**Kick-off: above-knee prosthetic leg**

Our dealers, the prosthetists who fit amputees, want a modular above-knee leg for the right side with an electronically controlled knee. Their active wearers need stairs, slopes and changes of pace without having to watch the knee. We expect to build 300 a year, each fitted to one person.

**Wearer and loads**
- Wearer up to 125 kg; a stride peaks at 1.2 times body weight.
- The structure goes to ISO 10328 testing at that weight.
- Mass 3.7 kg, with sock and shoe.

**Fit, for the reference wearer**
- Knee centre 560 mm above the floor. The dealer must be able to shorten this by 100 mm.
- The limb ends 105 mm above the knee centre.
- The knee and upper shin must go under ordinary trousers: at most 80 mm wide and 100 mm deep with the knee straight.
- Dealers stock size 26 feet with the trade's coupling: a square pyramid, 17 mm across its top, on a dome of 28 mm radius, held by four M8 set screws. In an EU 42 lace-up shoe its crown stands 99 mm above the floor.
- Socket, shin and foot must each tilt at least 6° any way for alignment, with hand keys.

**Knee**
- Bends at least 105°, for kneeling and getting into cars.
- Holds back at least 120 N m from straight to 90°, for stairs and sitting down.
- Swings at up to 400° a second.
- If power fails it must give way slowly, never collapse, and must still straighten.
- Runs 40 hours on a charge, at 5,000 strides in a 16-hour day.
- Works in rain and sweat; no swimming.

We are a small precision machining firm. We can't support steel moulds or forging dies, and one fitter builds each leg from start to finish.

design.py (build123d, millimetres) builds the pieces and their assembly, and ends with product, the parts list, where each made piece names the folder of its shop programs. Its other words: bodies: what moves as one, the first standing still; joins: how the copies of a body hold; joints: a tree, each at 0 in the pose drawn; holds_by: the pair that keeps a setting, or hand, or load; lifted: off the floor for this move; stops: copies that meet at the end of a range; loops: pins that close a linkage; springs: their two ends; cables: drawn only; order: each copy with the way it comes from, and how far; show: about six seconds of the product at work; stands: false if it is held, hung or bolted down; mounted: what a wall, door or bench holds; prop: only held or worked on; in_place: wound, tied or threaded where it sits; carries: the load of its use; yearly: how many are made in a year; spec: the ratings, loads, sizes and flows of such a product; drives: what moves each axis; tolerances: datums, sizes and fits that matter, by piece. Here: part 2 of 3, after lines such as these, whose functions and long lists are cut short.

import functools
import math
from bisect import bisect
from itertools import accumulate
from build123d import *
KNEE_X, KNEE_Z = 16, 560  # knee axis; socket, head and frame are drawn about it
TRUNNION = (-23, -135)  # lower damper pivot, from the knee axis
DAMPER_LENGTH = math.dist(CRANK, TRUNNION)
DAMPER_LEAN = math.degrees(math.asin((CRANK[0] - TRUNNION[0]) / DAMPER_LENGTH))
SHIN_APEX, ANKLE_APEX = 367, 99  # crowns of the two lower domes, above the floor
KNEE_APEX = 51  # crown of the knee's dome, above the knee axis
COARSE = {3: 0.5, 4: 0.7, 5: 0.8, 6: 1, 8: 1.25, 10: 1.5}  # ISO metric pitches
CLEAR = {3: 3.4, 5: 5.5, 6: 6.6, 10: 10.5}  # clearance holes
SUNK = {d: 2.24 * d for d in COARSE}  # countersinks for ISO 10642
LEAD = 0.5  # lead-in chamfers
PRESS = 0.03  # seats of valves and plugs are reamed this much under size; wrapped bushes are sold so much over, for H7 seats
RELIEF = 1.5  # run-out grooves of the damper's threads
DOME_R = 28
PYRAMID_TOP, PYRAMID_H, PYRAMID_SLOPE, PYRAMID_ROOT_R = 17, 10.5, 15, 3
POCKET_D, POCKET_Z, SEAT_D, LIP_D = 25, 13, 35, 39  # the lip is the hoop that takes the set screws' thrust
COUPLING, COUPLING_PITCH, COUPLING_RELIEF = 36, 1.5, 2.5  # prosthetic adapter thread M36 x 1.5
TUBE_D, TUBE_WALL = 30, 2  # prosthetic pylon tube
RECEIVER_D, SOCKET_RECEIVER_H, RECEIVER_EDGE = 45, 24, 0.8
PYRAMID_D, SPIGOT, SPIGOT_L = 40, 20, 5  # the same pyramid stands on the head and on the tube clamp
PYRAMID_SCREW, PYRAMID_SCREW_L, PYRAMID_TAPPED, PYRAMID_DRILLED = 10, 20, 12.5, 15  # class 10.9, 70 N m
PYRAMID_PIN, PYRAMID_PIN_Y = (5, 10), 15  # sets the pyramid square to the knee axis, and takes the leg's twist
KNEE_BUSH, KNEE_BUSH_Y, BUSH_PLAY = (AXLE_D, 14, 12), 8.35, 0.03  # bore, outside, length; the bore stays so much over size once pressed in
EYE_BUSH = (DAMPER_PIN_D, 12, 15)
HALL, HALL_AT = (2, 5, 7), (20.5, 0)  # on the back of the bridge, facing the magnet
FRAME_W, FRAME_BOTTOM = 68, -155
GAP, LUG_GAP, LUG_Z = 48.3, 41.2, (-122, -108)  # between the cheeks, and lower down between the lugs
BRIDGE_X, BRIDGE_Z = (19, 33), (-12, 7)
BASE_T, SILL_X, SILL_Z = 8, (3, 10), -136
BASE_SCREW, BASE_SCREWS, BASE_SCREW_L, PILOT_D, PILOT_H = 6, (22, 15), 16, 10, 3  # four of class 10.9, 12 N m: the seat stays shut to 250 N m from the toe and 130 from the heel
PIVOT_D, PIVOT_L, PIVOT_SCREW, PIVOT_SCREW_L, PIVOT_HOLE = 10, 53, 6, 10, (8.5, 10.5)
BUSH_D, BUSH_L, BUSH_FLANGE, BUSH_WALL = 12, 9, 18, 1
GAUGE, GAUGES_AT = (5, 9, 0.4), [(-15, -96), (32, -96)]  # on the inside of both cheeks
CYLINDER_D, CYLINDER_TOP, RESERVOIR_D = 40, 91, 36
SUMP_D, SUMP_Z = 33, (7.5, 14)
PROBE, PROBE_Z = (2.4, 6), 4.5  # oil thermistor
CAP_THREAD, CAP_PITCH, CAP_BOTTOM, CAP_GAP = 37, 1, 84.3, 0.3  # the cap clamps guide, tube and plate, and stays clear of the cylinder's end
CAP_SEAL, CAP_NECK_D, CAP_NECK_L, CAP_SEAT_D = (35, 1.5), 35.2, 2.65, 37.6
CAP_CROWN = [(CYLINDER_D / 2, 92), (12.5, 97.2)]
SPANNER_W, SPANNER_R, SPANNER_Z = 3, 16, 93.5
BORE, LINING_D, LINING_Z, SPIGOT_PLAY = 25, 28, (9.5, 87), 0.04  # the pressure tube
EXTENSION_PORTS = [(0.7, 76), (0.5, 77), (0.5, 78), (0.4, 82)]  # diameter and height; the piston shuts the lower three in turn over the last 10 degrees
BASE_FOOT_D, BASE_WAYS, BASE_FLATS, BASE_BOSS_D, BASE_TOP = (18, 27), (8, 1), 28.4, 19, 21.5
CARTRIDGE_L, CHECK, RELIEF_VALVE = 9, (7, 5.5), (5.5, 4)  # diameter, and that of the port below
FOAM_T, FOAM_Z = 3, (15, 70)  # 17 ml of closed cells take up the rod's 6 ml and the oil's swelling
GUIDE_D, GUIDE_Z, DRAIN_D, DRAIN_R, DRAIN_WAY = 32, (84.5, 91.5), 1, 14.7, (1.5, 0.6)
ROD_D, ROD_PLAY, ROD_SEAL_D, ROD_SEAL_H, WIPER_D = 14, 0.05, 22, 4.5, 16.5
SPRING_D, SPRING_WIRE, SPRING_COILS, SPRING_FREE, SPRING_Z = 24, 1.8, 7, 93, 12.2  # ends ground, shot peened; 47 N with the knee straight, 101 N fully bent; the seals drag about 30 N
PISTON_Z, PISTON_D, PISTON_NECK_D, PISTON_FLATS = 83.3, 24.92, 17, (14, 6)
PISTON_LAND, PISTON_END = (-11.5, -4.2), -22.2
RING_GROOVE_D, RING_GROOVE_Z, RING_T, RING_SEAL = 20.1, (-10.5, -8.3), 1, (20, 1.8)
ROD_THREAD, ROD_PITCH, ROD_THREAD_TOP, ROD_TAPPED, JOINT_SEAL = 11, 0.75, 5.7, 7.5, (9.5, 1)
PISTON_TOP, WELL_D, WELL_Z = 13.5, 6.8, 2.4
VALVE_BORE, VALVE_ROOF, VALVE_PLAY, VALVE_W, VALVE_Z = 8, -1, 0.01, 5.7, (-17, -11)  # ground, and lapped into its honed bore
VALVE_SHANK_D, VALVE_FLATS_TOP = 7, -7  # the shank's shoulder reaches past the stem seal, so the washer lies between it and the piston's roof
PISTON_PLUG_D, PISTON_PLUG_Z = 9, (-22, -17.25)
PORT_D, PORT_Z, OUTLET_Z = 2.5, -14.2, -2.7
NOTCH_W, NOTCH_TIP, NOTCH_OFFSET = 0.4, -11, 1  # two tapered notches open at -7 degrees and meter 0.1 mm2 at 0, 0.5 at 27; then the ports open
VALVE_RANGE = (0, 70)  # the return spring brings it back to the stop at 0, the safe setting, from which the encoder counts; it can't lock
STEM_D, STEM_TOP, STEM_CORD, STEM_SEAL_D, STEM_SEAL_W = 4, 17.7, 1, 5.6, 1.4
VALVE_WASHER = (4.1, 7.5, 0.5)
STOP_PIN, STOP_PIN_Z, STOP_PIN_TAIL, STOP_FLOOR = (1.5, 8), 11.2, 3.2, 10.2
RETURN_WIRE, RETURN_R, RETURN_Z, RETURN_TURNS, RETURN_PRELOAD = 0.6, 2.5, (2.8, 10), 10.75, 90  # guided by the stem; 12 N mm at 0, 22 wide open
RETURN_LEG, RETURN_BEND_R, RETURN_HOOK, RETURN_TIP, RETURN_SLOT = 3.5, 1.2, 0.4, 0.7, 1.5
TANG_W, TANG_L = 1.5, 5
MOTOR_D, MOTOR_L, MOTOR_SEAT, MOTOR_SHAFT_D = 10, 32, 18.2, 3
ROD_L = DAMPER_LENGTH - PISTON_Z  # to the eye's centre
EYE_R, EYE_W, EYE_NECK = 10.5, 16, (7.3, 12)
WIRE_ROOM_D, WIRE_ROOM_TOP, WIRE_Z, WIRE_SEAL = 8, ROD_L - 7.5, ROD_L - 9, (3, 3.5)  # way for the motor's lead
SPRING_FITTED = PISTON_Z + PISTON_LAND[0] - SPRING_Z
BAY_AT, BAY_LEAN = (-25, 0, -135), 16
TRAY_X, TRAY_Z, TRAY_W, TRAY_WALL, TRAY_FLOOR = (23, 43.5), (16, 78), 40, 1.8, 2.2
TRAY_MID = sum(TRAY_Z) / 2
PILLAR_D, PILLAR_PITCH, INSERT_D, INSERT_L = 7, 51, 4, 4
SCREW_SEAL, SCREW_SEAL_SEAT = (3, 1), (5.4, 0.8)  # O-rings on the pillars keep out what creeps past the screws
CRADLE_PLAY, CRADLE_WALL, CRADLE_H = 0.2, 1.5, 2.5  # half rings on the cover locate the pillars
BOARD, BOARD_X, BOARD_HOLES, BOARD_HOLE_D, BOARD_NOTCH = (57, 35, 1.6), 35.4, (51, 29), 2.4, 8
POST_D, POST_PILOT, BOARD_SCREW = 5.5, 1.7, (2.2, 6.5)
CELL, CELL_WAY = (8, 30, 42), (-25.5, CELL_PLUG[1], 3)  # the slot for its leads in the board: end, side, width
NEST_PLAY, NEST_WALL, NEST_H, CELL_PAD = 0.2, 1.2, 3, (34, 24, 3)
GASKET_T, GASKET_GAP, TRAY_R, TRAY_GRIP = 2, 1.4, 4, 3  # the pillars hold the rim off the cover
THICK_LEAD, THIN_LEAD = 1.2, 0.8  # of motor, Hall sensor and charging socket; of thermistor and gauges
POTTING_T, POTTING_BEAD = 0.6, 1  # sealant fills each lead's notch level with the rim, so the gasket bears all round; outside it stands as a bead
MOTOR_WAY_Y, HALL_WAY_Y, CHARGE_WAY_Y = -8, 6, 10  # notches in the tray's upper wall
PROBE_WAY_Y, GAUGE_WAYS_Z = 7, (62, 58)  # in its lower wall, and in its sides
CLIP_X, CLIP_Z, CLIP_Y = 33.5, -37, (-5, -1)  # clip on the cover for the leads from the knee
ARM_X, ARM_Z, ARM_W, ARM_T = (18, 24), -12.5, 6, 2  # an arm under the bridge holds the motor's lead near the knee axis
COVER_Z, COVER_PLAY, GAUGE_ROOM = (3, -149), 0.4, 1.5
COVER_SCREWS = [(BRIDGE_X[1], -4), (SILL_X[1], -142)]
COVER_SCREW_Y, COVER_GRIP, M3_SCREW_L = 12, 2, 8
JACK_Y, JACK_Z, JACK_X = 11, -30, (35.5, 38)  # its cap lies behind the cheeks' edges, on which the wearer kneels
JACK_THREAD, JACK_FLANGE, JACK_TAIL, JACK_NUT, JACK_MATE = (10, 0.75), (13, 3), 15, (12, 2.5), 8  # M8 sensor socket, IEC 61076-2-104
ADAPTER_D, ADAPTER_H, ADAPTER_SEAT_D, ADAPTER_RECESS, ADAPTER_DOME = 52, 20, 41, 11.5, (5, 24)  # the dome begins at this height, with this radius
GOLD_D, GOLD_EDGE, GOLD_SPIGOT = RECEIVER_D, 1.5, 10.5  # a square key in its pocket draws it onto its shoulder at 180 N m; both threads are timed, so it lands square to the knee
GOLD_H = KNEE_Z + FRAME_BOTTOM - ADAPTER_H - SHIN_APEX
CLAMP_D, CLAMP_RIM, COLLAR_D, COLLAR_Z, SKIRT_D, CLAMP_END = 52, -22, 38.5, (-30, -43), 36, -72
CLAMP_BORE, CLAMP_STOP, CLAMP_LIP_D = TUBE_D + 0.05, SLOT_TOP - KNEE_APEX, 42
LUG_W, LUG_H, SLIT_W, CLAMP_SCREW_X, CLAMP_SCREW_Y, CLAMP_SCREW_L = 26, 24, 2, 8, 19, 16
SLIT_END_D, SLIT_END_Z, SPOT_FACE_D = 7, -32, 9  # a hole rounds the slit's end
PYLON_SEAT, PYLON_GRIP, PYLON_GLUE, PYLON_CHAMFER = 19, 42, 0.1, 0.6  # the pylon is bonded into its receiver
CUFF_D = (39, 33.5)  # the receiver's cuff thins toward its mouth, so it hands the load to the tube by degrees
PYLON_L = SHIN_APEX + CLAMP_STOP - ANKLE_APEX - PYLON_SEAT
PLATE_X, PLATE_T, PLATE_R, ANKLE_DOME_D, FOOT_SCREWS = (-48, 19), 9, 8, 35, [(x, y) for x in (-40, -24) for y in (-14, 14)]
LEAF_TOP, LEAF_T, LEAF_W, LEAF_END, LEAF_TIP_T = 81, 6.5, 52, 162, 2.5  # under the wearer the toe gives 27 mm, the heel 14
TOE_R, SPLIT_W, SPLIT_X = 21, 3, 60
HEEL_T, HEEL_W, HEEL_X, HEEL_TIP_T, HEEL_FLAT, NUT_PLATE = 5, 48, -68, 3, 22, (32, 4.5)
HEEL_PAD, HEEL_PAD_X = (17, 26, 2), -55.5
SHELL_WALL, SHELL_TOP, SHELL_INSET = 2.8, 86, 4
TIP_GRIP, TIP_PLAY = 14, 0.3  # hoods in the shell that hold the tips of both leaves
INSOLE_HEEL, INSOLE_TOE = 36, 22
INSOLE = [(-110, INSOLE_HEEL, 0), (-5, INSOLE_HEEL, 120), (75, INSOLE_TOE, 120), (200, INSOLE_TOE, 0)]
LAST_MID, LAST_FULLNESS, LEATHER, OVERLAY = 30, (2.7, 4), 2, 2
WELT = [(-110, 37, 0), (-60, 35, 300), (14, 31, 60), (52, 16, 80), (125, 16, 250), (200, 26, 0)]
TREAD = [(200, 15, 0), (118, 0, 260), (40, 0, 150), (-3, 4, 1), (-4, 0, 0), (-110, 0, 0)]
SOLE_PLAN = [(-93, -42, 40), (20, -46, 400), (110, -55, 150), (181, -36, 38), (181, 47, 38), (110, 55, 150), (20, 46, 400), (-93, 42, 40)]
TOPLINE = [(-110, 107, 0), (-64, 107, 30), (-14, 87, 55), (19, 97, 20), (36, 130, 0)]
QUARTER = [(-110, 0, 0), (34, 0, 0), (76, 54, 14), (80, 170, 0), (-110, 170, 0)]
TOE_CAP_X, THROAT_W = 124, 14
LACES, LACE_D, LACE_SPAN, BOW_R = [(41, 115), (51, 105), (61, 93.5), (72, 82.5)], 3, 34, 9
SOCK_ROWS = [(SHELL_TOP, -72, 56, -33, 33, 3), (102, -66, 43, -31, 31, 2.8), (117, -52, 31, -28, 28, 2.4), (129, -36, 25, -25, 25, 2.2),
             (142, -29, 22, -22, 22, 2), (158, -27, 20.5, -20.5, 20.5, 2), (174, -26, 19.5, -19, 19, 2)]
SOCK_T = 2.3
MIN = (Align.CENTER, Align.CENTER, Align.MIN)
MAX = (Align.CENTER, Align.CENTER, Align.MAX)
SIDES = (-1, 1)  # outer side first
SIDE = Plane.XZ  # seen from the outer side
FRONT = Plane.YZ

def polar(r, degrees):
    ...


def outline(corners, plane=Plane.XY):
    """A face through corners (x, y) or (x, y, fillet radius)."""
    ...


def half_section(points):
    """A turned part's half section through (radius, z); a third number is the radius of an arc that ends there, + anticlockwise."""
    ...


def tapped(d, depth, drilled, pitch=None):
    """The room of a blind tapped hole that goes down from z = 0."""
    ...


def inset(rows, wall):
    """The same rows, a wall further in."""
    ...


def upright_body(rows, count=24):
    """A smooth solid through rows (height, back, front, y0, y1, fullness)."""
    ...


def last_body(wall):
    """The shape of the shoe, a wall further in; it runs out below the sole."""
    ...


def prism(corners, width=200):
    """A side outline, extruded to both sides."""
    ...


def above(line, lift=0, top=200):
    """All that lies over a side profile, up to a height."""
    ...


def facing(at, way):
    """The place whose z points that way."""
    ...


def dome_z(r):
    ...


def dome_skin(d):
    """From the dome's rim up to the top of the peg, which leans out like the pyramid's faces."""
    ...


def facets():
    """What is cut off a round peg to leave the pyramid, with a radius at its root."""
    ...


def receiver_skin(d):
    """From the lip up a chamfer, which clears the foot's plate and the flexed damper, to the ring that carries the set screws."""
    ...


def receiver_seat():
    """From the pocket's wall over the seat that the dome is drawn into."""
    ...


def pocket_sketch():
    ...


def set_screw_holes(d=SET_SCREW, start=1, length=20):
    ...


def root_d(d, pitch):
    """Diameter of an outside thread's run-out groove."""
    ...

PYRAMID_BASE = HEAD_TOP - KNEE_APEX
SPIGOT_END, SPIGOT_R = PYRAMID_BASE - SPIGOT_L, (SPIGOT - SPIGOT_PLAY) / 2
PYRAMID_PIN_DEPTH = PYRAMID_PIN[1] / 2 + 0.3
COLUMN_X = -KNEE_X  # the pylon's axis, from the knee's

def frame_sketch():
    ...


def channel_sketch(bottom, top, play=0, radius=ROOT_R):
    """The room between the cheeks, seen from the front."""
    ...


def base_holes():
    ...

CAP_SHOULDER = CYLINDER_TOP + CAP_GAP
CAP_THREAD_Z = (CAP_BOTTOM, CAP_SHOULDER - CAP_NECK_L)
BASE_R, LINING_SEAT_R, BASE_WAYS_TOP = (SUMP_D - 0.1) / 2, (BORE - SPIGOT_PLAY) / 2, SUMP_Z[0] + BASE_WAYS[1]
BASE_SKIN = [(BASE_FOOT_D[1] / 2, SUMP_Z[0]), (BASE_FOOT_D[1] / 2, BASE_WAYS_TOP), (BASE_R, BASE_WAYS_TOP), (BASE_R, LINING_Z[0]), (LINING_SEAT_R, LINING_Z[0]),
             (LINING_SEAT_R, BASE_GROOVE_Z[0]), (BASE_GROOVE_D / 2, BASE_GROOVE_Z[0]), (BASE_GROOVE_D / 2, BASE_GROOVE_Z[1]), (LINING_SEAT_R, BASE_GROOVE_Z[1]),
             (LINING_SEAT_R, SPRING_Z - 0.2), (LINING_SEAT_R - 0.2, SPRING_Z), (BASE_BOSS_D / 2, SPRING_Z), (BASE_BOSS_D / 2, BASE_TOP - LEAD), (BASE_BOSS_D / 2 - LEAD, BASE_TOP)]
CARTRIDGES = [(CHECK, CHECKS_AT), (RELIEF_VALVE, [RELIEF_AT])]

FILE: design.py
def make_valve_plate():
    """Floor of the pressure tube and seat of the spring; the oil passes its flats and the ways beneath it."""
    with BuildPart() as plate:
        revolve(half_section([*BASE_SKIN, (0, BASE_TOP), (0, BASE_WAYS_TOP), (BASE_FOOT_D[0] / 2, BASE_WAYS_TOP), (BASE_FOOT_D[0] / 2, SUMP_Z[0])]), Axis.Z)
        Box(BASE_FLATS, BASE_FLATS, 2 * BASE_TOP, align=MIN, mode=Mode.INTERSECT)
        with Locations((0, 0, BASE_WAYS_TOP)), PolarLocations(0, 2, angular_range=180):
            Box(SUMP_D, BASE_WAYS[0], 2 * BASE_WAYS[1], align=MAX, mode=Mode.SUBTRACT)
        for (d, port), places in CARTRIDGES:
            with Locations(*[(x, y, BASE_TOP) for x, y in places]):
                CounterBoreHole(port / 2, (d - PRESS) / 2, CARTRIDGE_L)
    return plate.part


LINING_MOUTHS = [[(BORE / 2 + 0.4, z), (BORE / 2, z + inward)] for z, inward in zip(LINING_Z, (0.6, -1.2))]
LINING_PORTS = [(facing((*polar(LINING_D / 2, 90 * k), z), (*polar(1, 90 * k), 0)), d) for k, (d, z) in enumerate(EXTENSION_PORTS)]


def make_pressure_tube():
    with BuildPart() as tube:
        revolve(half_section([*LINING_MOUTHS[0][::-1], *[(LINING_D / 2, z) for z in LINING_Z], *LINING_MOUTHS[1]]), Axis.Z)
        for place, d in LINING_PORTS:
            with Locations(place):
                Hole(d / 2, LINING_D - BORE)
    return tube.part


def make_expansion_ring():
    with BuildPart() as ring:
        Cylinder(RESERVOIR_D / 2, FOAM_Z[1] - FOAM_Z[0], align=MIN)
        Hole(RESERVOIR_D / 2 - FOAM_T)
    return ring.part


GUIDE_R = (GUIDE_D - SPIGOT_PLAY) / 2
GUIDE_SKIN = [(LINING_SEAT_R - 0.3, GUIDE_Z[0]), (LINING_SEAT_R, GUIDE_Z[0] + 0.3), (LINING_SEAT_R, LINING_Z[1]), (GUIDE_R, LINING_Z[1]), (GUIDE_R, GUIDE_Z[1] - LEAD), (GUIDE_R - LEAD, GUIDE_Z[1])]


def make_rod_guide():
    with BuildPart() as guide:
        revolve(half_section([(0, GUIDE_Z[0]), *GUIDE_SKIN, (0, GUIDE_Z[1])]), Axis.Z)
        with Locations((0, 0, GUIDE_Z[1])):
            CounterSinkHole(ROD_D / 2, ROD_D / 2 + LEAD, counter_sink_angle=90)
            Box(GUIDE_D, DRAIN_WAY[0], DRAIN_WAY[1], align=(Align.MIN, Align.CENTER, Align.MAX), mode=Mode.SUBTRACT)  # drains the seal to the reservoir
            with Locations((DRAIN_R, 0)):
                Hole(DRAIN_D / 2)
    return guide.part


SEAL_HEEL = GUIDE_Z[1] + ROD_SEAL_H
CAP_SKIN = [(CAP_THREAD / 2 - 0.7, CAP_BOTTOM), (CAP_THREAD / 2, CAP_BOTTOM + 0.7), (CAP_THREAD / 2, CAP_THREAD_Z[1]), (CAP_NECK_D / 2, CAP_THREAD_Z[1]), (CAP_NECK_D / 2, CAP_SHOULDER),
            (CYLINDER_D / 2 - 0.2, CAP_SHOULDER), (CYLINDER_D / 2, CAP_SHOULDER + 0.2)]
CAP_BORE = [(WIPER_D / 2, CAP_CROWN[1][1]), (WIPER_D / 2, SEAL_HEEL), (ROD_SEAL_D / 2, SEAL_HEEL), (ROD_SEAL_D / 2, GUIDE_Z[1] + 0.7), (ROD_SEAL_D / 2 + 0.3, GUIDE_Z[1]),
            (GUIDE_D / 2, GUIDE_Z[1]), (GUIDE_D / 2, CAP_BOTTOM + LEAD), (GUIDE_D / 2 + LEAD, CAP_BOTTOM)]


def make_cylinder_cap():
    with BuildPart() as cap:
        revolve(half_section([*CAP_SKIN, *CAP_CROWN, *CAP_BORE]), Axis.Z)
        with BuildSketch(Plane.XY.offset(SPANNER_Z)), PolarLocations(SPANNER_R + 5, 2, 90):  # notches for a pin spanner
            SlotCenterToCenter(10, SPANNER_W)
        extrude(amount=10, mode=Mode.SUBTRACT)
    return cap.part


NECK_R, SLEEVE_R = PISTON_NECK_D / 2, (MOTOR_D + 0.05) / 2
PISTON_SKIN = [(NECK_R - LEAD, PISTON_END), (NECK_R, PISTON_END + LEAD), (NECK_R, PISTON_LAND[0]), (PISTON_D / 2 - 0.3, PISTON_LAND[0]), (PISTON_D / 2, PISTON_LAND[0] + 0.3),
               (PISTON_D / 2, RING_GROOVE_Z[0]), (RING_GROOVE_D / 2, RING_GROOVE_Z[0]), (RING_GROOVE_D / 2, RING_GROOVE_Z[1]), (PISTON_D / 2, RING_GROOVE_Z[1]), (PISTON_D / 2, PISTON_LAND[1])]
PISTON_CROWN = [(NECK_R, PISTON_LAND[1]), (NECK_R, 0), (JOINT_SEAL[0] / 2, 0), (JOINT_SEAL[0] / 2, RELIEF), (ROD_THREAD / 2, RELIEF), (ROD_THREAD / 2, ROD_THREAD_TOP - LEAD),
                (SLEEVE_R, ROD_THREAD_TOP), (SLEEVE_R, PISTON_TOP - 0.3), (SLEEVE_R - 0.3, PISTON_TOP)]
PLUG_SEAT = [(VALVE_BORE / 2, PISTON_PLUG_Z[1]), ((PISTON_PLUG_D - PRESS) / 2, PISTON_PLUG_Z[1]), ((PISTON_PLUG_D - PRESS) / 2, PISTON_END + 0.3), (PISTON_PLUG_D / 2 + 0.3, PISTON_END)]
PISTON_PORTS = [facing((*polar(NECK_R, way), z), (*polar(1, way), 0)) for z, ways in ((PORT_Z, (0, 180)), (OUTLET_Z, range(0, 360, 90))) for way in ways]
RETURN_SLOT_Y = (RETURN_SLOT - RETURN_WIRE) / 2 - RETURN_R  # the spring's leg lies on its outer wall


def stop_sketch():
    """The room that the stop pin sweeps, from one stop to the other."""
    with BuildSketch(Plane.XY.offset(STOP_FLOOR)) as sketch:
        add(outline([(0, 0), *[polar(ROD_D / 2, angle) for angle in VALVE_RANGE]]))
        offset(amount=STOP_PIN[0] / 2)
    return sketch.sketch


def ledge_sketch():
    """The quarter in which the spring's tip swings. At 0 the tip lands on its wall, as the stop pin lands on its own."""
    with BuildSketch(Plane.XY.offset(STOP_FLOOR)) as sketch, Locations((STOP_PIN[0] / 2, -STOP_PIN[0] / 2)):
        Rectangle(ROD_D / 2 + 2, ROD_D / 2 + 2, align=(Align.MAX, Align.MAX))
    return sketch.sketch


def make_piston():
    """The oil enters by two opposed ports under the land, passes the valve, and leaves by four outlets over it."""
    with BuildPart() as piston:
        revolve(half_section([*PISTON_SKIN, *PISTON_CROWN, (0, PISTON_TOP), (0, VALVE_ROOF), (VALVE_BORE / 2, VALVE_ROOF), *PLUG_SEAT]), Axis.Z)
        with Locations((0, 0, VALVE_ROOF)):
            Hole(STEM_SEAL_D / 2, STEM_SEAL_W)
        with Locations((0, 0, PISTON_TOP)):
            CounterBoreHole(STEM_D / 2, WELL_D / 2, PISTON_TOP - WELL_Z)
        with Locations(*PISTON_PORTS):
            Hole(PORT_D / 2, NECK_R - 2)
        with Locations(*[(0, side * (PISTON_FLATS[0] / 2 + 5), PISTON_END) for side in SIDES]):
            Box(PISTON_D, 10, PISTON_FLATS[1], align=MIN, mode=Mode.SUBTRACT)
        extrude(stop_sketch(), PISTON_TOP, mode=Mode.SUBTRACT)
        extrude(ledge_sketch(), PISTON_TOP, mode=Mode.SUBTRACT)
        with BuildSketch(FRONT):
            SlotCenterPoint((RETURN_SLOT_Y, PISTON_TOP), (RETURN_SLOT_Y, RETURN_Z[0] - 0.2), RETURN_SLOT)
        extrude(amount=-ROD_D, mode=Mode.SUBTRACT)
    return piston.part


PISTON_PLUG_SKIN = [(PISTON_PLUG_D / 2, PISTON_PLUG_Z[0]), (PISTON_PLUG_D / 2, PISTON_PLUG_Z[1] - 0.3), (PISTON_PLUG_D / 2 - 0.2, PISTON_PLUG_Z[1])]


def make_piston_plug():  # the oil presses it on its shoulder
    with BuildPart() as plug:
        revolve(half_section([(0, PISTON_PLUG_Z[0]), *PISTON_PLUG_SKIN, (0, PISTON_PLUG_Z[1])]), Axis.Z)
    return plug.part


VALVE_R, STEM_R, STEM_Z = (VALVE_BORE - VALVE_PLAY) / 2, (STEM_D - 0.04) / 2, VALVE_ROOF - VALVE_WASHER[2]
VALVE_SKIN = [(VALVE_R, VALVE_Z[0]), (VALVE_R, VALVE_Z[1] - LEAD), (VALVE_SHANK_D / 2, VALVE_Z[1]), (VALVE_SHANK_D / 2, STEM_Z), (STEM_R, STEM_Z),
              (STEM_R, STEM_TOP - 0.6), (STEM_R - 0.3, STEM_TOP)]
NOTCH_R = math.hypot(VALVE_R, NOTCH_OFFSET)  # the floor of each notch is a circle off the centre


def make_control_valve():
    """Two lobes cover the ports. It lies in the oil that has passed them, so the knee's load doesn't press on it."""
    with BuildPart() as notch:
        with BuildSketch(Plane.XY.offset(PORT_Z)):
            Rectangle(VALVE_BORE, VALVE_BORE, align=(Align.MIN, Align.CENTER))
            with Locations(polar(NOTCH_OFFSET, NOTCH_TIP + 90)):
                Circle(NOTCH_R, mode=Mode.SUBTRACT)
        extrude(amount=NOTCH_W / 2, both=True)
    with BuildPart() as valve:
        revolve(half_section([(0, VALVE_Z[0]), *VALVE_SKIN, (0, STEM_TOP)]), Axis.Z)
        with Locations(*[(0, side * (VALVE_W + VALVE_BORE) / 2, VALVE_FLATS_TOP) for side in SIDES]):
            Box(VALVE_BORE, VALVE_BORE, STEM_TOP, align=MAX, mode=Mode.SUBTRACT)
        with PolarLocations(0, 2):
            add(notch.part, mode=Mode.SUBTRACT)
        with Locations((0, 0, STEM_TOP - TANG_L)):
            Box(TANG_W, 2 * STEM_D, 2 * TANG_L, align=MIN, mode=Mode.SUBTRACT)
        with Locations(facing((0, 0, STOP_PIN_Z), (1, 0, 0))):
            Hole(STOP_PIN[0] / 2)
    return valve.part


HOOK_LEAD = math.degrees((RETURN_BEND_R - (STOP_PIN[0] + RETURN_WIRE) / 2) / RETURN_R)  # the hook's bend begins so far before the pin
RETURN_FOOT = Vector(-RETURN_LEG, -RETURN_R, RETURN_Z[0])
RETURN_HOOK_AT = Rot(0, 0, 180 - HOOK_LEAD) * Pos(RETURN_R, 0, RETURN_Z[1])
RETURN_END = (RETURN_HOOK_AT * Pos(0, RETURN_BEND_R, 2 * RETURN_BEND_R + RETURN_HOOK)).position - Vector(RETURN_BEND_R + RETURN_TIP, 0, 0)


def make_valve_spring():  # its coils are drawn as a ring
    """A torsion spring: its leg lies in the piston's slot, its hook behind the stop pin, and the hook's tip on the piston's ledge."""
    with BuildPart() as spring:
        with Locations((0, 0, RETURN_Z[0] - RETURN_WIRE / 2)):
            add(make_ring(2 * RETURN_R - RETURN_WIRE - 0.02, 2 * RETURN_R + RETURN_WIRE + 0.02, RETURN_Z[1] - RETURN_Z[0] + RETURN_WIRE))
        with Locations(facing(RETURN_FOOT + Vector(0, 0, 0.01), (1, 0, 0))):
            Cylinder(RETURN_WIRE / 2, RETURN_LEG, align=MIN)
        with BuildLine(Plane(RETURN_HOOK_AT * FRONT.location)) as hook:
            bend = JernArc((0, -0.01), (1, 0), RETURN_BEND_R, 90)
            PolarLine(bend @ 1, RETURN_HOOK, 90)
        with BuildLine(Plane(hook.line @ 1, x_dir=(-1, 0, 0), z_dir=(0, 1, 0))) as tip:
            bend = JernArc((0, 0), (0, 1), RETURN_BEND_R, -90)
            PolarLine(bend @ 1, RETURN_TIP, 0)
        with BuildSketch(Plane(hook.line @ 0, z_dir=hook.line % 0)):
            Circle(RETURN_WIRE / 2)
        sweep(path=Wire(hook.edges() + tip.edges()))
    return spring.part


ROD_R = (ROD_D - ROD_PLAY) / 2
EYE_FLANK = polar(EYE_R, math.degrees(math.acos(EYE_R / math.hypot(*EYE_NECK)) - math.atan2(EYE_NECK[1], EYE_NECK[0])))  # where the neck meets the ball
ROD_SKIN = [(ROD_R - 0.25, 0), (ROD_R, 0.7), (ROD_R, ROD_L - EYE_NECK[1]), (EYE_NECK[0], ROD_L - EYE_NECK[1]), (EYE_FLANK[0], ROD_L + EYE_FLANK[1]), (EYE_R, ROD_L, EYE_R), (0, ROD_L + EYE_R, EYE_R)]
ROD_MOUTH = [(ROD_THREAD / 2 + 0.05, RELIEF), (ROD_THREAD / 2 + 0.05, 0.4), (ROD_THREAD / 2 + 0.2, 0)]
WIRE_WAY = facing((WIRE_ROOM_D / 2, 0, WIRE_Z), (1, 0, 0))


def make_push_rod():
    """Rod and eye in one; the motor goes in from below, against a shoulder."""
    with BuildPart() as rod:
        revolve(half_section([*ROD_SKIN, (0, RELIEF), *ROD_MOUTH]), Axis.Z)
        with Locations(facing((0, 0, 0), (0, 0, -1))):
            add(tapped(ROD_THREAD, ROD_TAPPED, ROD_TAPPED + RELIEF, ROD_PITCH), mode=Mode.SUBTRACT)
            CounterBoreHole(WIRE_ROOM_D / 2, MOTOR_D / 2 + 0.05, MOTOR_SEAT + MOTOR_L, WIRE_ROOM_TOP)
        Box(4 * EYE_R, EYE_W, 4 * ROD_L, mode=Mode.INTERSECT)
        with Locations(*[facing((0, side * EYE_W / 2, ROD_L), (0, side, 0)) for side in SIDES]):
            CounterSinkHole(EYE_BUSH[1] / 2, EYE_BUSH[1] / 2 + 0.4, EYE_W / 2, 90)
        with Locations(WIRE_WAY * Pos(0, 0, -1)):
            Cylinder(WIRE_SEAL[0] / 2, EYE_R, align=MIN, mode=Mode.SUBTRACT)
    return rod.part


def make_extension_spring():  # drawn as the room that its coils take
    with BuildPart() as spring:
        Cylinder(SPRING_D / 2, SPRING_FITTED, align=MIN)
        Hole(SPRING_D / 2 - SPRING_WIRE)
    return spring.part


# ================================================================ electronics
BAY = Pos(BAY_AT) * Rot(0, BAY_LEAN, 0)
PILLARS = [TRAY_MID - PILLAR_PITCH / 2, TRAY_MID + PILLAR_PITCH / 2]
TRAY_INSIDE, TRAY_RIM = TRAY_X[0] + TRAY_FLOOR, TRAY_X[1] - GASKET_GAP
ARM_WAY = ARM_Z - ARM_T - 1.5


def lead_way(d, y, z, out):
    """Where a lead comes out of the tray's wall; z points outward, x toward the rim."""
    return Plane((TRAY_RIM - POTTING_T - d / 2, y, z), x_dir=(1, 0, 0), z_dir=out).location


MOTOR_WAY, HALL_WAY, CHARGE_WAY = THICK_WAYS = [lead_way(THICK_LEAD, y, TRAY_Z[1], (0, 0, 1)) for y in (MOTOR_WAY_Y, HALL_WAY_Y, CHARGE_WAY_Y)]
PROBE_WAY = lead_way(THIN_LEAD, PROBE_WAY_Y, TRAY_Z[0], (0, 0, -1))
GAUGE_WAYS = {side: [lead_way(THIN_LEAD, side * TRAY_W / 2, z, (0, side, 0)) for z in GAUGE_WAYS_Z] for side in SIDES}
THIN_WAYS = [PROBE_WAY, *GAUGE_WAYS[-1], *GAUGE_WAYS[1]]


def posts():
    return [(sy * BOARD_HOLES[1] / 2, TRAY_MID + sz * BOARD_HOLES[0] / 2) for sy in (1, -1) for sz in (1, -1)]


def make_shin_cover():
    low, high = [(BAY * Pos(TRAY_X[1], 0, z)).position for z in (TRAY_Z[0] - 3, TRAY_Z[1] + 2)]
    back = [(BRIDGE_X[1], COVER_Z[0]), (BRIDGE_X[1], BRIDGE_Z[0] - 1), (JACK_X[0], BRIDGE_Z[0] - 6), (JACK_X[0], JACK_Z - 10), (high.X + 1, JACK_Z - 16),
            (high.X, high.Z), (low.X, low.Z), (SILL_X[1], SILL_Z + 1), (SILL_X[1], COVER_Z[1]), (60, COVER_Z[1]), (60, COVER_Z[0])]
    with BuildPart() as cover:
        extrude(frame_sketch(), GAP / 2, both=True)
        add(prism(back), mode=Mode.INTERSECT)
        extrude(channel_sketch(FRAME_BOTTOM - 20, 50, COVER_PLAY), 100, both=True, mode=Mode.INTERSECT)
        with Locations(*[(GAUGES_AT[1][0], side * GAP / 2, GAUGES_AT[1][1] + GAUGE[1] / 2) for side in SIDES]):  # over the front gauges and their leads
            Box(4 * GAUGE[0], 2 * GAUGE_ROOM, 2 * (GAUGE[1] + GAUGE_ROOM), mode=Mode.SUBTRACT)
        with BuildSketch(Plane(BAY * FRONT.offset(TRAY_X[1]).location)):
            with Locations(*[(0, z) for z in PILLARS]):
                Circle(PILLAR_D / 2 + CRADLE_PLAY + CRADLE_WALL)
                Circle(PILLAR_D / 2 + CRADLE_PLAY, mode=Mode.SUBTRACT)
            with Locations((0, TRAY_MID)):
                Rectangle(TRAY_W, PILLAR_PITCH, mode=Mode.INTERSECT)
        extrude(amount=-CRADLE_H)
        with Locations((ARM_X[0], CLIP_Y[0], ARM_Z)):
            Box(JACK_X[0] - ARM_X[0], ARM_W, ARM_T, align=(Align.MIN, Align.CENTER, Align.MAX))
        with BuildSketch(FRONT.offset(ARM_X[0])):
            with Locations((CLIP_Y[0], ARM_WAY)):
                Rectangle(ARM_W, 2 * (ARM_Z - ARM_T - ARM_WAY))
                Circle(THICK_LEAD / 2 + 0.1, mode=Mode.SUBTRACT)
                Rectangle(THICK_LEAD - 0.3, ARM_W, align=(Align.CENTER, Align.MAX), mode=Mode.SUBTRACT)
        extrude(amount=ARM_X[1] - ARM_X[0])
        with Locations(*[BAY * facing((TRAY_X[1] + TRAY_GRIP, 0, z), (1, 0, 0)) for z in PILLARS]):
            Cylinder(SUNK[3] / 2 + 0.2, 10, align=MIN, mode=Mode.SUBTRACT)
            CounterSinkHole(CLEAR[3] / 2, SUNK[3] / 2, TRAY_GRIP + 1, 90)
        with BuildSketch(Plane.XY.offset(CLIP_Z)):
            with Locations((JACK_X[0], sum(CLIP_Y) / 2)):
                Rectangle(JACK_X[0] - CLIP_X + 2, CLIP_Y[1] - CLIP_Y[0] + 5, align=(Align.MAX, Align.CENTER))
            with Locations(*[(CLIP_X, y) for y in CLIP_Y]):
                Circle(THICK_LEAD / 2 + 0.1, mode=Mode.SUBTRACT)
                Rectangle(3, THICK_LEAD - 0.3, align=(Align.MAX, Align.CENTER), mode=Mode.SUBTRACT)
        extrude(amount=2.5, both=True)
        for x, z in COVER_SCREWS:
            with Locations(*[facing((x + COVER_GRIP, side * COVER_SCREW_Y, z), (1, 0, 0)) for side in (1, -1)]):
                Cylinder(3.2, 20, align=MIN, mode=Mode.SUBTRACT)
                Hole(CLEAR[3] / 2 + 0.1, COVER_GRIP + 1)
        with Locations(facing((JACK_X[1], JACK_Y, JACK_Z), (1, 0, 0))):
            Cylinder(JACK_FLANGE[0] / 2 + 0.7, 10, align=MIN, mode=Mode.SUBTRACT)
            Hole(JACK_THREAD[0] / 2 + 0.2, 10)
    return cover.part


def make_electronics_tray():
    length = TRAY_Z[1] - TRAY_Z[0]
    with BuildPart() as tray:
        with BuildSketch(FRONT.offset(TRAY_X[0])):
            with Locations((0, TRAY_MID)):
                RectangleRounded(TRAY_W, length, TRAY_R)
        extrude(amount=TRAY_RIM - TRAY_X[0])
        chamfer(tray.faces().sort_by(Axis.X)[0].edges(), 1)
        with BuildSketch(FRONT.offset(TRAY_INSIDE)):
            with Locations((0, TRAY_MID)):
                RectangleRounded(TRAY_W - 2 * TRAY_WALL, length - 2 * TRAY_WALL, TRAY_R - TRAY_WALL)
        extrude(amount=TRAY_X[1], mode=Mode.SUBTRACT)
        with BuildSketch(FRONT.offset(TRAY_INSIDE)):  # nest of the cell
            with Locations((0, TRAY_MID)):
                RectangleRounded(CELL[1] + 2 * (NEST_PLAY + NEST_WALL), CELL[2] + 2 * (NEST_PLAY + NEST_WALL), NEST_WALL)
                Rectangle(CELL[1] + 2 * NEST_PLAY, CELL[2] + 2 * NEST_PLAY, mode=Mode.SUBTRACT)
        extrude(amount=NEST_H)
        with Locations(*[facing((BOARD_X, y, z), (1, 0, 0)) for y, z in posts()]):
            Cylinder(POST_D / 2, BOARD_X - TRAY_INSIDE, align=MAX)
            Hole(POST_PILOT / 2, BOARD_SCREW[1])
        with BuildSketch(FRONT.offset(TRAY_INSIDE)):  # webs from the pillars to the end walls
            with Locations((0, TRAY_MID)):
                Rectangle(PILLAR_D - 2, length - TRAY_WALL)
                Rectangle(PILLAR_D, PILLAR_PITCH, mode=Mode.SUBTRACT)
        extrude(amount=TRAY_RIM - TRAY_INSIDE - 1)
        with Locations(*[facing((TRAY_X[1], 0, z), (1, 0, 0)) for z in PILLARS]):
            Cylinder(PILLAR_D / 2, TRAY_X[1] - TRAY_INSIDE, align=MAX)
            CounterBoreHole(INSERT_D / 2, SCREW_SEAL_SEAT[0] / 2, SCREW_SEAL_SEAT[1], M3_SCREW_L)
        for d, ways in ((THICK_LEAD, THICK_WAYS), (THIN_LEAD, THIN_WAYS)):
            with Locations(*ways):
                Box(d + 2 * POTTING_T, d + 2 * POTTING_T, TRAY_WALL, align=MAX, mode=Mode.SUBTRACT)
    return tray.part


def make_potting(d):
    """The sealant round one lead, as it has cured."""
    with BuildPart() as potting:
        with Locations((d / 2 + POTTING_T, 0, 0)):
            Box(d + 3 * POTTING_T, d + 4 * POTTING_T, POTTING_BEAD, align=(Align.MAX, Align.CENTER, Align.MIN))
        chamfer(potting.faces().sort_by(Axis.Z)[-1].edges(), POTTING_T / 2)
        Box(d + 2 * POTTING_T, d + 2 * POTTING_T, TRAY_WALL, align=MAX)
        Hole(d / 2)
    return potting.part


def make_tray_gasket():
    length = TRAY_Z[1] - TRAY_Z[0]
    with BuildPart() as gasket:
        with BuildSketch():
            RectangleRounded(length, TRAY_W, TRAY_R)
            RectangleRounded(length - 2 * GASKET_T, TRAY_W - 2 * GASKET_T, TRAY_R - GASKET_T, mode=Mode.SUBTRACT)
        extrude(amount=GASKET_T)
    return gasket.part


def make_cell_pad():
    with BuildPart() as pad:
        with BuildSketch():
            RectangleRounded(*CELL_PAD[:2], 3)
        extrude(amount=CELL_PAD[2])
    return pad.part


def board_holes():
    return [(sx * BOARD_HOLES[0] / 2, sy * BOARD_HOLES[1] / 2) for sx in (1, -1) for sy in (1, -1)]


BOARD_R = 2


def make_control_board():
    with BuildPart() as board:
        with BuildSketch():
            RectangleRounded(*BOARD[:2], BOARD_R)
            with Locations((BOARD[0] / 2, 0), (-BOARD[0] / 2, 0)):  # round the tray's pillars
                SlotCenterToCenter(BOARD[0] - PILLAR_PITCH, BOARD_NOTCH, mode=Mode.SUBTRACT)
            SlotCenterPoint((-BOARD[0] / 2, CELL_WAY[1]), CELL_WAY[:2], CELL_WAY[2], mode=Mode.SUBTRACT)
            with Locations(*board_holes()):
                Circle(BOARD_HOLE_D / 2, mode=Mode.SUBTRACT)
        extrude(amount=BOARD[2])
    return board.part

# ================================================================ shin adapters and pylon
ADAPTER_SKIN = [(ADAPTER_D / 2 - 1.5, 0), (ADAPTER_D / 2, 1.5), (ADAPTER_D / 2, ADAPTER_DOME[0]), (ADAPTER_SEAT_D / 2, ADAPTER_H, ADAPTER_DOME[1]), (PILOT_D / 2 - 0.02, ADAPTER_H),
                (PILOT_D / 2 - 0.02, ADAPTER_H + PILOT_H - LEAD), (PILOT_D / 2 - 0.02 - LEAD, ADAPTER_H + PILOT_H)]
ADAPTER_BORE = [(COUPLING / 2 + 0.15, ADAPTER_RECESS), (COUPLING / 2 + 0.15, ADAPTER_RECESS - COUPLING_RELIEF), (COUPLING / 2, ADAPTER_RECESS - COUPLING_RELIEF),
                (COUPLING / 2, 0.3), (COUPLING / 2 + 0.3, 0)]


def make_shin_adapter():
    with BuildPart() as adapter:
        revolve(half_section([*ADAPTER_SKIN, (0, ADAPTER_H + PILOT_H), (0, ADAPTER_RECESS), *ADAPTER_BORE]), Axis.Z)
        with Locations(*[(x - COLUMN_X, y, ADAPTER_H) for x, y in base_holes()]):
            Hole(BASE_SCREW / 2, ADAPTER_H - ADAPTER_RECESS)
    return adapter.part


GOLD_TOP = GOLD_H + GOLD_SPIGOT
GOLD_SKIN = [*receiver_skin(GOLD_D), (GOLD_D / 2, GOLD_H - GOLD_EDGE), (GOLD_D / 2 - GOLD_EDGE, GOLD_H), (root_d(COUPLING, COUPLING_PITCH) / 2, GOLD_H),
             (root_d(COUPLING, COUPLING_PITCH) / 2, GOLD_H + COUPLING_RELIEF), (COUPLING / 2, GOLD_H + COUPLING_RELIEF), (COUPLING / 2, GOLD_TOP - 1.1), (COUPLING / 2 - 1.1, GOLD_TOP)]


def make_shin_receiver():
    with BuildPart() as receiver:
        revolve(half_section([*GOLD_SKIN, (POCKET_D / 2, GOLD_TOP), *receiver_seat()]), Axis.Z)
        extrude(pocket_sketch(), -2 * POCKET_Z, mode=Mode.SUBTRACT)
        add(set_screw_holes(), mode=Mode.SUBTRACT)
    return receiver.part


LUG_REACH = CLAMP_D / 2 - 0.5
LUG_TOP = CLAMP_END + LUG_H
CLAMP_SKIN = [(LUG_REACH - LEAD, CLAMP_END), (LUG_REACH, CLAMP_END + LEAD), (LUG_REACH, LUG_TOP), (SKIRT_D / 2, LUG_TOP), (SKIRT_D / 2, COLLAR_Z[1]),
              (COLLAR_D / 2, COLLAR_Z[1]), (COLLAR_D / 2, COLLAR_Z[0]), (CLAMP_D / 2 - 2, CLAMP_RIM - 3), (CLAMP_D / 2, CLAMP_RIM)]
CLAMP_TOP = dome_z(CLAMP_LIP_D / 2)
CLAMP_DOME = [(CLAMP_D / 2, dome_z(CLAMP_D / 2)), (CLAMP_LIP_D / 2, CLAMP_TOP, DOME_R)]  # it carries on the steel pyramid's dome
CLAMP_SEAT = [(PYRAMID_D / 2 + 0.1, CLAMP_TOP), (PYRAMID_D / 2 + 0.1, PYRAMID_BASE), (SPIGOT / 2 + LEAD, PYRAMID_BASE), (SPIGOT / 2, PYRAMID_BASE - LEAD), (SPIGOT / 2, SPIGOT_END - LEAD)]
CLAMP_HOLLOW = [(CLAMP_BORE / 2, CLAMP_STOP), (CLAMP_BORE / 2, CLAMP_END + LEAD), (CLAMP_BORE / 2 + LEAD, CLAMP_END)]
CLAMP_SCREW_AT = facing((CLAMP_SCREW_X, CLAMP_SCREW_Y, CLAMP_END + LUG_H / 2), (1, 0, 0))
SLIT_END = facing((0, COLLAR_D / 2, SLIT_END_Z), (0, 1, 0))


def lug_sketch():
    with BuildSketch(Plane.XY.offset(CLAMP_END)) as sketch:
        Circle(SKIRT_D / 2)
        with Locations((0, LUG_REACH)):  # its flanks run into the skirt on a tangent
            Rectangle(LUG_W, 1, align=(Align.CENTER, Align.MIN))
        make_hull()
    return sketch.sketch


def screw_seat_sketch():
    """The room of the clamp screw's head, open to the outside."""
    with BuildSketch(FRONT.offset(CLAMP_SCREW_X)) as sketch:
        SlotCenterPoint((CLAMP_D / 2, CLAMP_END + LUG_H / 2), (CLAMP_SCREW_Y, CLAMP_END + LUG_H / 2), SPOT_FACE_D)
    return sketch.sketch


def make_tube_clamp():
    with BuildPart() as waste:  # the ring at the open end is left only as the lug
        with Locations((0, 0, CLAMP_END)):
            Cylinder(CLAMP_D, LUG_H + 1, align=MIN)
        extrude(lug_sketch(), LUG_H + 1, mode=Mode.SUBTRACT)
    with BuildPart() as clamp:
        revolve(half_section([*CLAMP_SKIN, *CLAMP_DOME, *CLAMP_SEAT, (0, SPIGOT_END - LEAD), (0, CLAMP_STOP), *CLAMP_HOLLOW]), Axis.Z)
        Hole(CLEAR[PYRAMID_SCREW] / 2)
        with Locations((0, PYRAMID_PIN_Y, PYRAMID_BASE)):
            Hole(PYRAMID_PIN[0] / 2, PYRAMID_PIN_DEPTH)
        add(waste.part, mode=Mode.SUBTRACT)
        with Locations((0, 0, SLIT_END_Z)):
            Box(SLIT_W, CLAMP_D, -CLAMP_END, align=(Align.CENTER, Align.MIN, Align.MAX), mode=Mode.SUBTRACT)
        with Locations(SLIT_END):
            Hole(SLIT_END_D / 2, COLLAR_D / 2)
        extrude(screw_seat_sketch(), LUG_W, mode=Mode.SUBTRACT)
        with Locations(CLAMP_SCREW_AT):
            Hole(CLEAR[5] / 2, CLAMP_SCREW_X + LEAD)
            Hole(5 / 2, 2 * LUG_W)
    return clamp.part


def make_pylon():
    with BuildPart() as pylon:
        Cylinder(TUBE_D / 2, PYLON_L, align=MIN)
        chamfer(pylon.edges().sort_by(Axis.Z)[0], PYLON_CHAMFER)
        Hole(TUBE_D / 2 - TUBE_WALL)
    return pylon.part


CUFF_TOP, CUFF_R = PYLON_SEAT + PYLON_GRIP, TUBE_D / 2 + PYLON_GLUE
PYLON_RECEIVER_SKIN = [*receiver_skin(RECEIVER_D), (RECEIVER_D / 2, POCKET_Z + 1), (CUFF_D[0] / 2, PYLON_SEAT + 5), (CUFF_D[1] / 2, CUFF_TOP)]
CUFF_BORE = [(CUFF_R + LEAD, CUFF_TOP), (CUFF_R, CUFF_TOP - 2 * LEAD), (CUFF_R, PYLON_SEAT + PYLON_CHAMFER), (CUFF_R - PYLON_CHAMFER, PYLON_SEAT, -PYLON_CHAMFER)]


def make_pylon_receiver():
    with BuildPart() as receiver:
        revolve(half_section([*PYLON_RECEIVER_SKIN, *CUFF_BORE, (0, PYLON_SEAT), (0, POCKET_Z), (POCKET_D / 2, POCKET_Z), *receiver_seat()]), Axis.Z)
        extrude(pocket_sketch(), -2 * POCKET_Z, mode=Mode.SUBTRACT)
        add(set_screw_holes(), mode=Mode.SUBTRACT)
    return receiver.part


# ================================================================ foot
HEEL_FLOOR, TOE_FLOOR = INSOLE_HEEL + SHELL_WALL + HEEL_PAD[2], INSOLE_TOE + SHELL_WALL
HEEL_TOP = LEAF_TOP - LEAF_T
NUT_PLATE_TOP = HEEL_TOP - HEEL_T


def make_foot_pyramid():
    with BuildPart() as pyramid:
        top = LEAF_TOP + PLATE_T - ANKLE_APEX
        with BuildSketch(Plane.XY.offset(top)), Locations((sum(PLATE_X) / 2, 0)):
            RectangleRounded(PLATE_X[1] - PLATE_X[0], HEEL_W, PLATE_R)
        extrude(amount=-PLATE_T)
        with Locations(*[(x, y, top) for x, y in FOOT_SCREWS]):
            CounterSinkHole(CLEAR[6] / 2, SUNK[6] / 2, counter_sink_angle=90)
        revolve(half_section([(0, top), (ANKLE_DOME_D / 2, top), *dome_skin(ANKLE_DOME_D), (0, PYRAMID_H)]), Axis.Z)
        add(facets(), mode=Mode.SUBTRACT)
    return pyramid.part


def toe_plan():
    return outline([(PLATE_X[0], -LEAF_W / 2, PLATE_R), (LEAF_END, -LEAF_W / 2, TOE_R), (LEAF_END, LEAF_W / 2, TOE_R), (PLATE_X[0], LEAF_W / 2, PLATE_R)])


def make_forefoot_leaf():
    upper = [(PLATE_X[0], LEAF_TOP), (14, LEAF_TOP, 110), (110, TOE_FLOOR + LEAF_TIP_T + 0.2, 130), (LEAF_END, TOE_FLOOR + LEAF_TIP_T)]
    lower = [(LEAF_END, TOE_FLOOR), (108, TOE_FLOOR, 134), (13.6, HEEL_TOP, 106), (PLATE_X[0], HEEL_TOP)]
    with BuildPart() as leaf:
        extrude(outline(upper + lower, SIDE), LEAF_W, both=True)
        extrude(toe_plan(), 2 * LEAF_TOP, both=True, mode=Mode.INTERSECT)
        with BuildSketch():  # the split toe gives on uneven ground
            SlotCenterPoint((LEAF_END, 0), (SPLIT_X, 0), SPLIT_W)
        extrude(amount=LEAF_TOP, mode=Mode.SUBTRACT)
        with Locations(*[(x, y, LEAF_TOP) for x, y in FOOT_SCREWS]):
            Hole(CLEAR[6] / 2, LEAF_T + 1)
    return leaf.part


def make_heel_pad():
    with BuildPart() as pad:
        with BuildSketch():
            RectangleRounded(*HEEL_PAD[:2], 5)
        extrude(amount=HEEL_PAD[2])
    return pad.part


def heel_plan():
    return outline([(HEEL_X + 1, -HEEL_W / 2, HEEL_FLAT), (60, -HEEL_W / 2), (60, HEEL_W / 2), (HEEL_X + 1, HEEL_W / 2, HEEL_FLAT)])


def make_heel_leaf():
    sole = HEEL_X + HEEL_FLAT
    outer = [(PLATE_X[0], HEEL_TOP), (-1, HEEL_TOP, 75), (44, 59, 8), (38, 45, 7), (sole, HEEL_FLOOR, 40), (HEEL_X, HEEL_FLOOR)]
    inner = [(HEEL_X, HEEL_FLOOR + HEEL_TIP_T), (sole, HEEL_FLOOR + HEEL_TIP_T + 0.2, 200), (34.7, 50, 2.5), (37.5, 56, 3), (-1.8, NUT_PLATE_TOP, 70), (PLATE_X[0], NUT_PLATE_TOP)]
    with BuildPart() as leaf:
        extrude(outline(outer + inner, SIDE), HEEL_W, both=True)
        extrude(heel_plan(), LEAF_TOP, both=True, mode=Mode.INTERSECT)
        with Locations(*[(x, y, HEEL_TOP) for x, y in FOOT_SCREWS]):
            Hole(CLEAR[6] / 2, HEEL_T + 1)
    return leaf.part


def make_foot_nut_plate():
    with BuildPart() as plate:
        with BuildSketch(Plane.XY.offset(NUT_PLATE_TOP)):
            with Locations((PLATE_X[0] + NUT_PLATE[0] / 2, 0)):
                RectangleRounded(NUT_PLATE[0], HEEL_W - 4, PLATE_R)
            with Locations(*FOOT_SCREWS):
                Circle(6 / 2, mode=Mode.SUBTRACT)
        extrude(amount=-NUT_PLATE[1])
    return plate.part


def shell_outside():
    return last_body(SHELL_INSET) & above(INSOLE, top=SHELL_TOP)


def tip_pocket(plan, mouth, side, top):
    """A hood over a leaf's tip, as thick as the shell; side is the end that lies at its mouth."""
    with BuildPart() as pocket:
        for room, mode in ((TIP_PLAY + SHELL_WALL, Mode.ADD), (TIP_PLAY, Mode.SUBTRACT)):
            with BuildSketch():
                add(plan)
                offset(amount=room)
            extrude(amount=top + room, mode=mode)
        with Locations((mouth, 0, 0)):
            Box(60, 150, LEAF_TOP, align=(side, Align.CENTER, Align.MIN), mode=Mode.INTERSECT)
    return pocket.part


def shell_inside():
    with BuildPart() as room:
        add(last_body(SHELL_INSET + SHELL_WALL) & above(INSOLE, SHELL_WALL, SHELL_TOP + 10))
        add(tip_pocket(heel_plan(), HEEL_X + TIP_GRIP, Align.MAX, HEEL_FLOOR + HEEL_TIP_T + 0.2), mode=Mode.SUBTRACT)
        add(tip_pocket(toe_plan(), LEAF_END - TIP_GRIP, Align.MIN, TOE_FLOOR + LEAF_TIP_T + 0.2), mode=Mode.SUBTRACT)
    return room.part


def make_foot_shell():
    with BuildPart() as shell:
        add(shell_outside())
        add(shell_inside(), mode=Mode.SUBTRACT)
    return shell.part


def make_sock():  # its foot, inside the shoe, is left out
    with BuildPart() as sock:
        add(upright_body(SOCK_ROWS, 16))
        add(upright_body(inset(SOCK_ROWS, SOCK_T), 16), mode=Mode.SUBTRACT)
    return sock.part


def make_shoe():
    with BuildPart() as overlays:  # quarters with their lace stays, and toe cap
        add(prism(QUARTER))
        with Locations((0, 0, SHELL_TOP - 30)):
            Box(TOE_CAP_X, THROAT_W, 150, align=(Align.MIN, Align.CENTER, Align.MIN), mode=Mode.SUBTRACT)
        with Locations((TOE_CAP_X, 0, 0)):
            Box(100, 150, 150, align=(Align.MIN, Align.CENTER, Align.MIN))
        add(last_body(-OVERLAY), mode=Mode.INTERSECT)
    with BuildPart() as upper:
        add(last_body(0))
        add(overlays.part)
        add(above(WELT), mode=Mode.INTERSECT)
        add(above(TOPLINE), mode=Mode.SUBTRACT)
        for x, z in LACES:
            with BuildLine() as lace:
                ThreePointArc((x - 1.5, -LACE_SPAN / 2, z - 4.5), (x + 2.5, 0, z + 3.2), (x - 1.5, LACE_SPAN / 2, z - 4.5))
            with BuildSketch(Plane(lace.line @ 0, z_dir=lace.line % 0)):
                Circle(LACE_D / 2)
            sweep(path=lace.line)
        x, z = LACES[0]
        with Locations(*[Pos(x + 8, side * (BOW_R + 2), z - 1.5) * Rot(-side * 14, 42, 0) for side in (1, -1)]):
            Torus(BOW_R, LACE_D / 2 - 0.1)
        add(last_body(LEATHER) & above(INSOLE), mode=Mode.SUBTRACT)
    with BuildPart() as shoe:
        extrude(outline(SOLE_PLAN), 50, dir=(0, 0, 1))
        add(prism(WELT + TREAD), mode=Mode.INTERSECT)
        add(upper.part)
    return shoe.part


# ================================================================ bought parts, to their catalogue sizes
def hex_socket(key, depth, top=0):
    with BuildPart() as socket:
        with BuildSketch(Plane.XY.offset(top)):
            RegularPolygon(key / 2, 6, major_radius=False)
        extrude(amount=-depth)
    return socket.part


def make_countersunk_screw(d, length):  # ISO 10642
    head, key = SUNK[d], {3: 2, 5: 3, 6: 4, 8: 5}[d]
    with BuildPart() as screw:
        revolve(half_section([(0, 0), (0, -length), (0.4 * d, -length), (d / 2, 0.1 * d - length), (d / 2, (d - head) / 2), (head / 2, 0)]), Axis.Z)
        add(hex_socket(key, 0.44 * d), mode=Mode.SUBTRACT)
    return screw.part


def make_cap_screw(d, length):  # ISO 4762
    head, key = {3: (5.5, 2.5), 4: (7, 3), 5: (8.5, 4), 10: (16, 8)}[d]
    with BuildPart() as screw:
        Cylinder(head / 2, d, align=MIN)
        Cylinder(d / 2, length, align=MAX)
        ends = screw.edges().filter_by(GeomType.CIRCLE).sort_by(Axis.Z)
        chamfer([ends[0], ends[-1]], 0.1 * d)
        add(hex_socket(key, 0.55 * d, d), mode=Mode.SUBTRACT)
    return screw.part


def make_set_screw(d, length):  # ISO 4026
    with BuildPart() as screw:
        Cylinder(d / 2, length, align=MAX)
        chamfer(screw.edges().sort_by(Axis.Z)[0], 0.6 * min(COARSE[d], 1))
        add(hex_socket(d / 2, 0.58 * d), mode=Mode.SUBTRACT)
    return screw.part


def make_board_screw():
    d, length = BOARD_SCREW
    with BuildPart() as screw:
        revolve(half_section([(0, -length), (0.2, -length), (d / 2, 0.8 * d - length), (d / 2, 0), (2.1, 0), (2.1, 1.1), (1.4, 1.8), (0, 1.8)]), Axis.Z)
        with Locations((0, 0, 1.8)), PolarLocations(0, 2, angular_range=180):
            Box(2.2, 0.5, 2, mode=Mode.SUBTRACT)
    return screw.part


def make_ring(bore, d, height, align=MIN):
    """Washers, sleeves, inserts, seals and the magnet."""
    with BuildPart() as ring:
        Cylinder(d / 2, height, align=align)
        Hole(bore / 2)
    return ring.part


def make_o_ring(bore, cord):
    with BuildPart() as ring:
        Torus((bore + cord) / 2, cord / 2)
    return ring.part


def make_bush(bore, d, length):  # as sold, before its seat closes it
    with BuildPart() as bush:
        Cylinder((d + PRESS) / 2, length, align=MIN)
        chamfer(bush.edges().filter_by(GeomType.CIRCLE), 0.3)
        Hole((bore + PRESS + BUSH_PLAY) / 2)
    return bush.part


def make_cartridge(d, port):  # its ball and spring are not drawn
    with BuildPart() as valve:
        Cylinder(d / 2, CARTRIDGE_L, align=MAX)
        chamfer(valve.edges().sort_by(Axis.Z)[0], 0.6)
        Hole(port / 2 - 0.6)
    return valve.part


def make_rod_seal():
    """A U-cup, lips down, with a wiper lip above its heel; z = 0 is the heel."""
    r, out, low = ROD_D / 2, ROD_SEAL_D / 2, 0.3 - ROD_SEAL_H
    with BuildPart() as seal:
        revolve(half_section([(out - 0.1, 0), (r + 1.1, 0), (r + 0.5, 1.7), (r - 0.1, 1.7), (r + 0.2, 0.5), (r + 0.2, -1.5), (r - 0.35, low + 0.8), (r + 0.5, low), (r + 1.2, low),
                              ((r + out) / 2, low / 2), (out - 1.2, low), (out - 0.5, low), (out + 0.35, low + 0.8), (out - 0.1, -1.5)]), Axis.Z)
    return seal.part


def make_spring_pin(d, length):  # ISO 8752
    with BuildPart() as pin:
        Cylinder(d / 2, length)
        chamfer(pin.edges().filter_by(GeomType.CIRCLE), d / 12)
        Hole(0.3 * d)
        Box(d, 0.1 * d, length, align=(Align.MIN, Align.CENTER, Align.CENTER), mode=Mode.SUBTRACT)
    return pin.part


def make_pivot_bush():
    with BuildPart() as bush:
        Cylinder(BUSH_FLANGE / 2, BUSH_WALL, align=MIN)
        Cylinder((BUSH_D + PRESS) / 2, BUSH_L - BUSH_WALL, align=MAX)
        Hole((PIVOT_D + PRESS + BUSH_PLAY) / 2)
    return bush.part


def make_valve_motor():
    with BuildPart() as motor:
        Cylinder(MOTOR_D / 2, MOTOR_L, align=MIN)
        with Locations((0, 0, 12), (0, 0, 27)):  # gearhead, motor, encoder
            Torus(MOTOR_D / 2, 0.2, mode=Mode.SUBTRACT)
        Hole(MOTOR_SHAFT_D / 2 + 0.02, 6)
    return motor.part


def make_valve_motor_shaft():
    with BuildPart() as shaft:
        with Locations((0, 0, STEM_TOP - TANG_L + 0.3 - MOTOR_SEAT)):
            Cylinder(MOTOR_SHAFT_D / 2, TANG_L, align=MIN)
            Box(TANG_W - 0.04, MOTOR_D, TANG_L, align=MIN, mode=Mode.INTERSECT)
        with Locations((0, 0, STEM_TOP + 0.3 - MOTOR_SEAT)):
            Cylinder(MOTOR_SHAFT_D / 2, MOTOR_SEAT - STEM_TOP + 5.6, align=MIN)
    return shaft.part


def make_block(size, edge=0):
    """Cell, sensor and gauges."""
    with BuildPart() as block:
        Box(*size)
        if edge:
            fillet(block.edges().filter_by(Axis.Z), edge)
    return block.part


def make_thermistor():
    with BuildPart() as probe:
        Cylinder(PROBE[0] / 2, PROBE[1], align=MAX)
        fillet(probe.edges().sort_by(Axis.Z)[0], 0.8)
    return probe.part


def make_charging_socket():
    with BuildPart() as socket:
        r, mate, (flange, face) = JACK_THREAD[0] / 2, JACK_MATE / 2, JACK_FLANGE
        revolve(half_section([(0, -JACK_TAIL), (2.5, -JACK_TAIL), (2.5, 3 - JACK_TAIL), (r, 3 - JACK_TAIL), (r, 0), (flange / 2, 0), (flange / 2, face - 0.4), (flange / 2 - 0.4, face),
                              (mate, face), (mate, face - 7), (2.7, face - 7), (2.7, face - 0.5), (0, face - 0.5)]), Axis.Z)
        with Locations((0, 0, face - 0.5)), PolarLocations(1.75, 4, 45):
            Hole(0.5, 6)
    return socket.part


def make_socket_nut():
    with BuildPart() as nut:
        with BuildSketch():
            RegularPolygon(JACK_NUT[0] / 2, 6, major_radius=False)
            Circle(JACK_THREAD[0] / 2, mode=Mode.SUBTRACT)
        extrude(amount=-JACK_NUT[1])
    return nut.part


def make_socket_cap():
    with BuildPart() as cap:
        revolve(half_section([(0, 0), (3, 0), (3, -4), (JACK_MATE / 2, -4), (JACK_MATE / 2, 0), (5.5, 0), (5.5, 1.2), (4.7, 2), (0, 2)]), Axis.Z)
        with Locations((0, 0, 2)):
            Box(JACK_FLANGE[0], 1.2, 2, mode=Mode.SUBTRACT)
    return cap.part


# ================================================================ places
KNEE = Pos(KNEE_X, 0, KNEE_Z)
KNEE_DOME, SHIN_DOME, ANKLE_DOME = KNEE * Pos(0, 0, KNEE_APEX), Pos(0, 0, SHIN_APEX), Pos(0, 0, ANKLE_APEX)
DAMPER = KNEE * Pos(TRUNNION[0], 0, TRUNNION[1]) * Rot(0, DAMPER_LEAN, 0)
PISTON = DAMPER * Pos(0, 0, PISTON_Z)
EYE = DAMPER * Pos(0, 0, DAMPER_LENGTH)
TRAY = KNEE * BAY
CONTROLLER = TRAY * Plane((BOARD_X, 0, TRAY_MID), x_dir=(0, 0, 1), z_dir=(1, 0, 0)).location
ADAPTER = Pos(0, 0, SHIN_APEX + GOLD_H)
SENSOR = KNEE * Pos(BRIDGE_X[0] - HALL[0] / 2, *HALL_AT)
JACK = KNEE * facing((JACK_X[1], JACK_Y, JACK_Z), (1, 0, 0))


def across(place, y, side=1):
    """A place y to one side, with z pointing to that side."""
    return place * facing((0, side * y, 0), (0, side, 0))
